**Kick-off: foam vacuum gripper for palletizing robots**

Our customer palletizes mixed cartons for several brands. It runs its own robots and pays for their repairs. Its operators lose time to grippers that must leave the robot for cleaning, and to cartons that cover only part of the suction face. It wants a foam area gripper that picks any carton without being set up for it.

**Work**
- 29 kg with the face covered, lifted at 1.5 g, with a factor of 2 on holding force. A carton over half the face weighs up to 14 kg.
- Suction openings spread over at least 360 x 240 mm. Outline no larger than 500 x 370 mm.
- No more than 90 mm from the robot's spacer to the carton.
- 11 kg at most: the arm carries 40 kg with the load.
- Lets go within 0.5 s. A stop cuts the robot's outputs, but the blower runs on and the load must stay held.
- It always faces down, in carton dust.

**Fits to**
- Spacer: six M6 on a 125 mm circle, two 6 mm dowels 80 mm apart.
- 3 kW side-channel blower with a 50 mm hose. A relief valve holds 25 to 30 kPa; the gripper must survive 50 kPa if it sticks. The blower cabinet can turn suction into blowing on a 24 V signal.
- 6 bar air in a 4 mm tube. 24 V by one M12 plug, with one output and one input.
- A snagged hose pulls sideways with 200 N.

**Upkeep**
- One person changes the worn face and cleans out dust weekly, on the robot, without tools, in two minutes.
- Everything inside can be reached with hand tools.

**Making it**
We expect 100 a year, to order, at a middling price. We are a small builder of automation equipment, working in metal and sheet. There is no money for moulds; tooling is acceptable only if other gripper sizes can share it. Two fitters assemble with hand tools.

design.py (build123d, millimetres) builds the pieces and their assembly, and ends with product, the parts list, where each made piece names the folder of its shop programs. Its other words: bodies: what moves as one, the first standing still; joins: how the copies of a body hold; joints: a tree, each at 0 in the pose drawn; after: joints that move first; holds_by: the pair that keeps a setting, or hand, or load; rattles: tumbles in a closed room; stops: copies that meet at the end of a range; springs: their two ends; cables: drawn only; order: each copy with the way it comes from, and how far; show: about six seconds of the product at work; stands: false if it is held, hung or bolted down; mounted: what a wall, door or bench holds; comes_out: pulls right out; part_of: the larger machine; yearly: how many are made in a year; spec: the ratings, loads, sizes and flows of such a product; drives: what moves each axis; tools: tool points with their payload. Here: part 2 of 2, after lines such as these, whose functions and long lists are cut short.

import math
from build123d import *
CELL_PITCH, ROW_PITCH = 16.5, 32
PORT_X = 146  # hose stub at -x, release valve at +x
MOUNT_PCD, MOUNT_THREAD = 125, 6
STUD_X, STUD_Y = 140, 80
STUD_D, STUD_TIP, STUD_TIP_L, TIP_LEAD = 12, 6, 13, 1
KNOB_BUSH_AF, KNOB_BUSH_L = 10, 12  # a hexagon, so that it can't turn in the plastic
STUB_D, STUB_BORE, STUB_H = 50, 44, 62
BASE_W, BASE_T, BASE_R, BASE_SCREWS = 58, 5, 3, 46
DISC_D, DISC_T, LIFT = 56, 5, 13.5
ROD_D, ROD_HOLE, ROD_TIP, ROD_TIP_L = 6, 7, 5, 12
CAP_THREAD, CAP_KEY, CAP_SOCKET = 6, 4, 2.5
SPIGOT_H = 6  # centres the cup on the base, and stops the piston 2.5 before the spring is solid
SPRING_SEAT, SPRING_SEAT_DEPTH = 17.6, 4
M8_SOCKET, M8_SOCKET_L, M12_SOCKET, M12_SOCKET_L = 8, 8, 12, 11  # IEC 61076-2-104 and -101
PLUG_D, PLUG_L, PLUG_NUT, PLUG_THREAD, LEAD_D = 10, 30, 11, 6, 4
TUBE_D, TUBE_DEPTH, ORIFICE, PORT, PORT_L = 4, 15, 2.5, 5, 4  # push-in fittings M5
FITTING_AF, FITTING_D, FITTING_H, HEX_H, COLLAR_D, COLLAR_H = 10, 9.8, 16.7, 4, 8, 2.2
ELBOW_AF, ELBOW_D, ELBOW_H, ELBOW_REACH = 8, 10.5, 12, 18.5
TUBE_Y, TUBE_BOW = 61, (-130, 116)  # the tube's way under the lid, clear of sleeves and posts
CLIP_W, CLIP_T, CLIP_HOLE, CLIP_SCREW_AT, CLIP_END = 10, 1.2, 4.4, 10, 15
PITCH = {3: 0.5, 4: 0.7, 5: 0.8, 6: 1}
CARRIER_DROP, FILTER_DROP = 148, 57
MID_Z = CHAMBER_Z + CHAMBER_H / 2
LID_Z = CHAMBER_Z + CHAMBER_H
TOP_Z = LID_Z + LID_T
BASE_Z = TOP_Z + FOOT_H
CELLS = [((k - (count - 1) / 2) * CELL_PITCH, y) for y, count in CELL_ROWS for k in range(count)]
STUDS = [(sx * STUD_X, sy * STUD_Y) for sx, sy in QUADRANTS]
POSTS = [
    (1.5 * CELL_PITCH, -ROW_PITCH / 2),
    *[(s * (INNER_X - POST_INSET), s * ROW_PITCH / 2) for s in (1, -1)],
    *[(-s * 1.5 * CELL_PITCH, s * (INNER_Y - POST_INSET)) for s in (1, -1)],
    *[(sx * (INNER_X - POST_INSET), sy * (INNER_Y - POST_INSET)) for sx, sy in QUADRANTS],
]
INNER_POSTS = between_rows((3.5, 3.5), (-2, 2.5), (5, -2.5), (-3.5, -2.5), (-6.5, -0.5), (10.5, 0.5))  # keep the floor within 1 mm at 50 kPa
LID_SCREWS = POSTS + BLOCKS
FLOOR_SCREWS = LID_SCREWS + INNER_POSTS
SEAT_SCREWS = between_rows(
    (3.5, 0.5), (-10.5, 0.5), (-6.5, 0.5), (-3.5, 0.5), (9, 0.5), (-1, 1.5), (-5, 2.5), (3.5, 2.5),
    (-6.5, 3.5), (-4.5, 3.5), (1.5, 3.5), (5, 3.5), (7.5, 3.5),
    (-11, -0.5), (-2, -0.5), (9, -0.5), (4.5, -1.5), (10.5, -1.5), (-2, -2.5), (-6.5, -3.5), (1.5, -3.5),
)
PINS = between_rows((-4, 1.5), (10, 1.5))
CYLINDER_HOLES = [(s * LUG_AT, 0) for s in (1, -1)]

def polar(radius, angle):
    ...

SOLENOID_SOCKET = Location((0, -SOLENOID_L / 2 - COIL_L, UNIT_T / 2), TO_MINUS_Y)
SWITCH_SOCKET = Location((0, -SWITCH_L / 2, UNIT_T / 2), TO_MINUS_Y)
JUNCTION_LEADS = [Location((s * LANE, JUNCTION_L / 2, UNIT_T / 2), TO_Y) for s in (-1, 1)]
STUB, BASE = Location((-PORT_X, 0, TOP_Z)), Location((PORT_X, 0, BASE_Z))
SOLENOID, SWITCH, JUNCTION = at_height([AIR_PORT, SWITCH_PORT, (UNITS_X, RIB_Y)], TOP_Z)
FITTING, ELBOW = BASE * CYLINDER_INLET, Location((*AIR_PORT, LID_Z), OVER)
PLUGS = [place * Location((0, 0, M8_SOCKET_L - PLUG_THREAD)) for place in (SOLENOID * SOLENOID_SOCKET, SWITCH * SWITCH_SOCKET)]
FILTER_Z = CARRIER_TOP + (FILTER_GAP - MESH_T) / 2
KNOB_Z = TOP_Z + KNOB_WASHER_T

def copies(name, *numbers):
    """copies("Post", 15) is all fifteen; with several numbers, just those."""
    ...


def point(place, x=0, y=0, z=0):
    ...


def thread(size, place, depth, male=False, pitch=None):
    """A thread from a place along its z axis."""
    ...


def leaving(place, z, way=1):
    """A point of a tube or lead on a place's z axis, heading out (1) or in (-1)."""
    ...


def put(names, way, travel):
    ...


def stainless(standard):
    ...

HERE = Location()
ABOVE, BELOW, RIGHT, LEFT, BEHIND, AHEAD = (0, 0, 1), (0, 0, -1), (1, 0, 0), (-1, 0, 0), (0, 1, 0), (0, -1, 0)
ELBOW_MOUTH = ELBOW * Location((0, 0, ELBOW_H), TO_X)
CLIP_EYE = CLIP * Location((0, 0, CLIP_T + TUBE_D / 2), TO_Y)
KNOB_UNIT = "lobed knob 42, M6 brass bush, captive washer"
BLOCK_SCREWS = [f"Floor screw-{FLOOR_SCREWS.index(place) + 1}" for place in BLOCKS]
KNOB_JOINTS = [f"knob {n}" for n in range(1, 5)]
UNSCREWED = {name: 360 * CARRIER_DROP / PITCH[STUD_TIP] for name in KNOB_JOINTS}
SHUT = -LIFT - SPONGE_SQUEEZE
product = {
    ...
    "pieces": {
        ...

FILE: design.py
        "Seat plate screw": stainless("ISO4762 M3x10"),  # 0.3 N m, in PVC
        "Cylinder screw": stainless("ISO4762 M3x8"),
        "Clip screw": stainless("ISO4762 M4x8"),
        "Unit screw": stainless("ISO4762 M3x20"),
        "Lid screw": stainless("ISO10642 M5x20"),
        "Floor screw": stainless("ISO10642 M5x20"),  # 0.8 N m, on PVC
        "Stub screw": stainless("ISO10642 M4x12"),
        "Base screw": stainless("ISO10642 M4x12"),
        "Stud screw": stainless("ISO10642 M4x16"),
        "Side screw seal": {"bought": "bonded seal M4, 4.5 x 7 x 1, nitrile", "material": "steel", "finish": "zinc steel", "grams": 0.15},
        "Floor spacer": {"bought": "aluminium round spacer M5 x 2, plain, outside 10", "material": "aluminium", "finish": "aluminium", "grams": 0.3},
        "Seat plate spacer": {"bought": "aluminium round spacer M3 x 2, plain, outside 6", "material": "aluminium", "finish": "aluminium", "grams": 0.1},
        "Stud washer": {"bought": "large washer ISO7093 M4, 12 x 1", "material": "steel", "finish": "blackened steel", "grams": 0.8},
        "Cap washer": {"bought": "bonded seal M5, 5.7 x 10 x 1, nitrile", "material": "steel", "finish": "blackened steel", "grams": 0.3},
        # The disc is seated on the rod's narrow shoulder with 0.5 N m, then held by its rim while the cap nut locks it with 1 N m.
        "Cap nut": {**stainless("round cap nut M5 with hexagon socket"), "material": "stainless steel", "grams": 4, "threads": [thread(ROD_TIP, HERE, CAP_THREAD)]},
        "Knob": {"bought": KNOB_UNIT, "material": "PA6-GF30", "finish": "black plastic", "grams": 20},
        "Knob bush": {"bought": KNOB_UNIT, "material": "brass", "finish": "brass", "grams": 6, "threads": [thread(STUD_TIP, HERE, KNOB_BUSH_L)]},
        "Knob washer": {**stainless(KNOB_UNIT), "material": "stainless steel", "grams": 5},
        "Solenoid valve": {
            "bought": "miniature pneumatic solenoid valve 3/2, 10 l/min, push-in inlet 4 mm, flange outlet, 24 V DC 2.5 W, closed at rest, M8 socket with suppressor",
            "material": "aluminium", "finish": "black plastic", "grams": 32,
            "threads": [thread(M8_SOCKET, SOLENOID_SOCKET, M8_SOCKET_L, True, 1)],
        },
        "Vacuum switch": {
            "bought": "electronic vacuum switch -1 to 0 bar, M5 swivel, 24 V DC PNP, M8 socket",
            "material": "PC", "finish": "black plastic", "grams": 14,
            "threads": [thread(PORT, HERE, -PORT_L - 1, True), thread(M8_SOCKET, SWITCH_SOCKET, M8_SOCKET_L, True, 1)],
        },
        "Tool connector": {"bought": "Y-splitter, M12 A connector 4 pins to two M8 leads, 30 V 4 A", "material": "TPU", "finish": "black plastic", "grams": 25},
        "Plug": {"bought": "moulded cable plug M8 A, 3 pins, keyed, 60 V 3 A", "material": "brass", "finish": "black plastic", "grams": 6, "threads": [thread(M8_SOCKET, HERE, PLUG_THREAD, pitch=1)]},
        "Air fitting": {"bought": "push-in pneumatic fitting M5, 4 mm tube, straight, 10 bar", "material": "brass", "finish": "nickel", "grams": 7.7, "threads": [thread(PORT, HERE, -PORT_L, True)]},
        "Air elbow": {"bought": "push-in elbow M5, 4 mm tube, swivelling, 10 bar", "material": "brass", "finish": "black plastic", "grams": 5.2, "threads": [thread(PORT, HERE, -PORT_L, True)]},
        "Tube clip": {"bought": "nylon P-clip 4 mm, 10 wide, M4, black", "material": "PA6", "finish": "black plastic", "grams": 0.55},
    },
    "bodies": {
        "head": ["Lid-1"],
        "disc": ["Cylinder rod-1", "Piston seal-1", "Release disc-1", "Disc seal-1", "Cap washer-1", "Cap nut-1"],
        "carrier": ["Carrier-1", "Foam pad-1", *copies("Stud", 4), *copies("Stud washer", 4), *copies("Stud screw", 4)],
        "filter": ["Filter mesh-1", *copies("Filter facing", 2)],
        **{name: [f"Knob-{n}", f"Knob bush-{n}", f"Knob washer-{n}"] for n, name in enumerate(KNOB_JOINTS, 1)},
    },
    "joins": [
        ["Foam pad-1", "Carrier-1", "glue"],  # adhesive film
        *[[pin, "Valve plate-1", "press"] for pin in copies("Floor dowel", len(PINS))],
        ["Rod bush-1", "Release base-1", "press"],
        ["Filter facing-1", "Filter mesh-1", "glue"],  # fills the weave between the cells
        ["Filter facing-2", "Filter mesh-1", "glue"],
        ["Disc seal-1", "Release disc-1", "glue"],
    ],
    "joints": [
        {"name": "release", "type": "slide", "on": "head", "moves": "disc", "at": [PORT_X, 0, BASE_Z], "axis": ABOVE, "range": [SHUT, 0]},
        *[
            {"name": name, "type": "screw", "on": "carrier", "moves": name, "at": [x, y, KNOB_Z], "axis": ABOVE, "pitch": PITCH[STUD_TIP], "range": [0, UNSCREWED[name]], "comes_out": True}
            for name, (x, y) in zip(KNOB_JOINTS, STUDS)
        ],
        {"name": "carrier", "type": "slide", "on": "head", "moves": "carrier", "at": [STUD_X, STUD_Y, MID_Z], "axis": BELOW, "range": [0, CARRIER_DROP], "after": UNSCREWED, "comes_out": True, "holds_by": ["Knob bush-1", "Stud-1"]},  # all four knobs hold it, and a hand once they are off
        {"name": "filter", "type": "slide", "on": "carrier", "moves": "filter", "at": [STUD_X, STUD_Y, FILTER_Z], "axis": ABOVE, "range": [0, CARRIER_DROP - FILTER_DROP], "after": {**UNSCREWED, "carrier": CARRIER_DROP}, "comes_out": True, "holds_by": "hand"},
    ],
    "stops": [
        {"joint": "release", "at": 0, "between": ["Cylinder rod-1", "Release base-1"]},
        {"joint": "release", "at": SHUT, "between": ["Disc seal-1", "Release base-1"]},
        {"joint": "carrier", "at": 0, "between": ["Stud-1", "Lid-1"]},
        *[{"joint": name, "at": 0, "between": [f"Knob washer-{n}", "Lid-1"]} for n, name in enumerate(KNOB_JOINTS, 1)],
    ],
    "springs": [{"copy": "Return spring-1", "from": ["disc", point(BASE, z=-SPIGOT_H)], "to": ["head", point(BASE, z=SPRING_SEAT_DEPTH)]}],
    "drives": [{"joint": "release", "by": ["Cylinder body-1", "Cylinder rod-1"], "rated": 165, "peak": 175, "speed": 200, "brake": False}],  # 6 bar, less spring and seal
    "tools": [{"on": "Foam pad-1", "at": [0, ROW_PITCH / 2, 0], "payload_kg": 29}],
    # Vacuum: the cell's supply (side-channel blower of 3 kW, relief valve and reverse blow unit), by a 50 mm hose on the stub.
    #   150 m3/h shut all the balls at once, and their bleeds then draw 56 m3/h. The relief valve holds 25 to 30 kPa,
    #   and 25 kPa on the foam's cells give 980 N. The head is built for 50 kPa.
    # Release: one robot output switches the solenoid valve here and the reverse blow unit there, whose slide turns the hose
    #   from the blower's intake to its exhaust. The disc vents the chamber in 0.2 s and then spills the blown air;
    #   the 6 kPa that it leaves push the load off, drop the balls and clean the filter.
    # Air: 6 bar from the robot to the push-in inlet of the solenoid valve; it goes on through the lid, and by a 4 mm tube to the cylinder.
    #   The arm's tube and M12 cable are strapped to the hose at its clamp.
    # 24 V DC, 0.15 A, from the robot's fused tool outputs at the M12 connector: pin 1 +24 V, pin 3 0 V.
    #   Solenoid valve, 0.1 A: the release output on pin 2 and 0 V, by the first lead.
    #   Vacuum switch, 0.03 A: +24 V, 0 V and its signal on pin 4 to a robot input, by the second lead.
    #     It proves the vacuum, not the load, since uncovered cells shut themselves.
    # Stop: the cell's button cuts that output, the spring shuts the disc, the slide stays on suction, and the blower keeps the load.
    "cables": [
        {"d": TUBE_D, "finish": "blue plastic", "through": [
            *[leaving(FITTING, FITTING_H + k * TUBE_D) for k in (-1, 2)],
            ["head", [PORT_X - 5 * TUBE_D, TUBE_Y, point(FITTING)[2]], LEFT],
            *[leaving(CLIP_EYE, s * CLIP_W) for s in (-1, 1)],
            ["head", [*TUBE_BOW, LID_Z - ELBOW_H], [*polar(1, 150), 0]],
            *[leaving(ELBOW_MOUTH, ELBOW_REACH + k * TUBE_D, -1) for k in (2, -1)],
        ]},
        *[
            {"d": LEAD_D, "finish": "black rubber", "through": [leaving(JUNCTION * lead, -LEAD_D / 2), leaving(plug_place, PLUG_L - LEAD_D / 2, -1)]}
            for lead, plug_place in zip(JUNCTION_LEADS, PLUGS)
        ],
    ],
    "order": [
        {"put": ["Valve plate-1"]},
        put(copies("Floor dowel", len(PINS)), ABOVE, 15),
        put("Valve sheet-1", ABOVE, 15),
        put(copies("Valve ball", len(CELLS)), ABOVE, 15),
        put([*copies("Floor spacer", len(FLOOR_SCREWS)), *copies("Seat plate spacer", len(SEAT_SCREWS))], ABOVE, 15),
        put("Seat plate-1", ABOVE, 15),
        put(copies("Seat plate screw", len(SEAT_SCREWS)), ABOVE, 15),
        put(copies("Post", len(POSTS + INNER_POSTS)), ABOVE, 15),  # before the frame, so that a spanner holds each while its screw goes in
        put([screw for screw in copies("Floor screw", len(FLOOR_SCREWS)) if screw not in BLOCK_SCREWS], BELOW, 25),
        {"group": "frame", "steps": [
            {"put": ["Long side-1"]},
            put(copies("Corner", 1, 2), BEHIND, 30),
            put(copies("Corner screw", 1, 2), RIGHT, 30),
            put(copies("Corner screw", 5, 6), LEFT, 30),
            put(copies("End side", 2), AHEAD, 30),
            put([*copies("Strut", 2), "Side block-1"], AHEAD, 30),
            put(copies("Side screw seal", 4), BEHIND, 10),
            put([*copies("Corner screw", 3, 4, 7, 8), *copies("Side screw", 4)], BEHIND, 30),
            put(copies("Corner", 3, 4), AHEAD, 30),
            put("Long side-2", AHEAD, 30),
            put(copies("Corner screw", 9, 10), LEFT, 30),
            put(copies("Corner screw", 13, 14), RIGHT, 30),
            put("Side block-2", BEHIND, 30),
            put(copies("Side screw seal", 5, 6, 7, 8), AHEAD, 10),
            put([*copies("Corner screw", 11, 12, 15, 16), *copies("Side screw", 5, 6, 7, 8)], AHEAD, 30),
            put("Frame seal-1", BELOW, 20),
        ]},
        put("@frame", ABOVE, 45),
        put(BLOCK_SCREWS, BELOW, 25),
        *[step for n in range(1, 5) for step in (
            {"group": f"sleeve {n}", "steps": [{"put": [f"Sleeve-{n}"]}, put(f"Sleeve O-ring-{n}", BELOW, 8), put(f"Sleeve O-ring-{n + 4}", ABOVE, 8)]},
            put(f"@sleeve {n}", ABOVE, 60),
        )],
        put("Frame seal-2", ABOVE, 20),
        {"group": "piston", "steps": [{"put": ["Cylinder rod-1"]}, put("Piston seal-1", BELOW, 8)]},
        {"group": "release valve", "steps": [
            {"put": ["Release base-1"]},
            put("Rod bush-1", ABOVE, 10),
            put("Return spring-1", BELOW, 10),
            put("@piston", BELOW, 45),
            put("Cylinder body-1", BELOW, 30),
            put(copies("Cylinder screw", len(CYLINDER_HOLES)), BELOW, 30),
        ]},
        {"group": "solenoid", "steps": [{"put": ["Solenoid valve-1"]}, put("Valve O-ring-1", BELOW, 8)]},
        {"group": "stub", "steps": [{"put": ["Hose stub-1"]}, put("Stub O-ring-1", BELOW, 8)]},
        {"group": "disc", "steps": [{"put": ["Release disc-1"]}, put("Disc seal-1", BELOW, 10)]},
        {"group": "lid", "steps": [
            {"put": ["Lid-1"]},
            put("Base gasket-1", ABOVE, 15),
            put("@stub", ABOVE, 15),
            put("@release valve", ABOVE, 50),
            put([*copies("Stub screw", 4), *copies("Base screw", 4)], ABOVE, 70),
            put("@disc", ABOVE, 20),
            put("Cap washer-1", ABOVE, 15),
            put("Cap nut-1", ABOVE, 15),
            put("Air fitting-1", BEHIND, 15),
            put(["Air elbow-1", "Tube clip-1"], BELOW, 15),
            put("Clip screw-1", BELOW, 15),
        ]},
        put("@lid", ABOVE, 45),
        put(copies("Lid screw", len(LID_SCREWS)), ABOVE, 25),
        put("Vacuum switch-1", ABOVE, 15),
        put("@solenoid", ABOVE, 15),
        put(copies("Unit screw", 2), ABOVE, 25),
        put(copies("Plug", 2), AHEAD, 10),
        put("Tool connector-1", ABOVE, 20),  # after its plugs, since the leads are short
        put(copies("Unit screw", 3, 4), ABOVE, 25),
        {"group": "filter", "steps": [{"put": ["Filter facing-1"]}, put("Filter mesh-1", ABOVE, 10), put("Filter facing-2", ABOVE, 10)]},
        {"group": "carrier", "steps": [
            {"put": ["Carrier-1"]},
            put(copies("Stud washer", 4), ABOVE, 10),
            put(copies("Stud", 4), ABOVE, 10),
            put(copies("Stud screw", 4), BELOW, 20),
            put("Foam pad-1", BELOW, 10),
            put("@filter", ABOVE, 70),
        ]},
        put("@carrier", BELOW, 70),
        *[put([f"Knob-{n}", f"Knob bush-{n}", f"Knob washer-{n}"], ABOVE, 15) for n in range(1, 5)],
    ],
    "show": [
        {"move": {"release": SHUT}, "seconds": 0.6},  # grip
        {"move": {"release": 0}, "seconds": 0.6},  # let go
        {"move": {**UNSCREWED, "carrier": CARRIER_DROP}, "seconds": 1.5},  # weekly service
        {"move": {"filter": CARRIER_DROP - FILTER_DROP}, "seconds": 1},
        {"move": {"filter": 0}, "seconds": 0.8},
        {"move": {name: 0 for name in [*KNOB_JOINTS, "carrier"]}, "seconds": 1.5},
    ],
    "stands": False,
    "mounted": ["Lid-1"],  # by its six M6, on the robot's spacer
    "part_of": "palletizing robot",
    "spec": {
        "grams": 8000,
        "mates": [["Lid-1", f"PCD {MOUNT_PCD}"]],
        "volts": 24,
        "watts": 3.5,
        "work": [{"drive": "release", "by": "fluid", "out": "release", "travel": LIFT, "newtons": 80, "rated": 165}],  # 50 kPa within the vents' circle, or 30 kPa on the whole disc
        "loads": [{"on": "Carrier-1", "newtons": 430, "way": BELOW}, {"on": "Hose stub-1", "newtons": 200, "way": LEFT}],  # the payload at 1.5 g, and a snagged hose
        "flows": [
            {"of": "air", "bar": -0.5, "in": [0, 0, 1], "out": [-PORT_X, 0, TOP_Z + STUB_H - 2], "open": {"release": SHUT}, "bore": 1},  # the gap beside a ball
            {"of": "air", "bar": -0.5, "in": [PORT_X + DISC_D / 2, 0, BASE_Z + BASE_T + LIFT / 2], "out": [PORT_X - DISC_D, 0, MID_Z], "open": {"release": 0}, "shut": {"release": SHUT}, "bore": 5},
        ],
    },
}
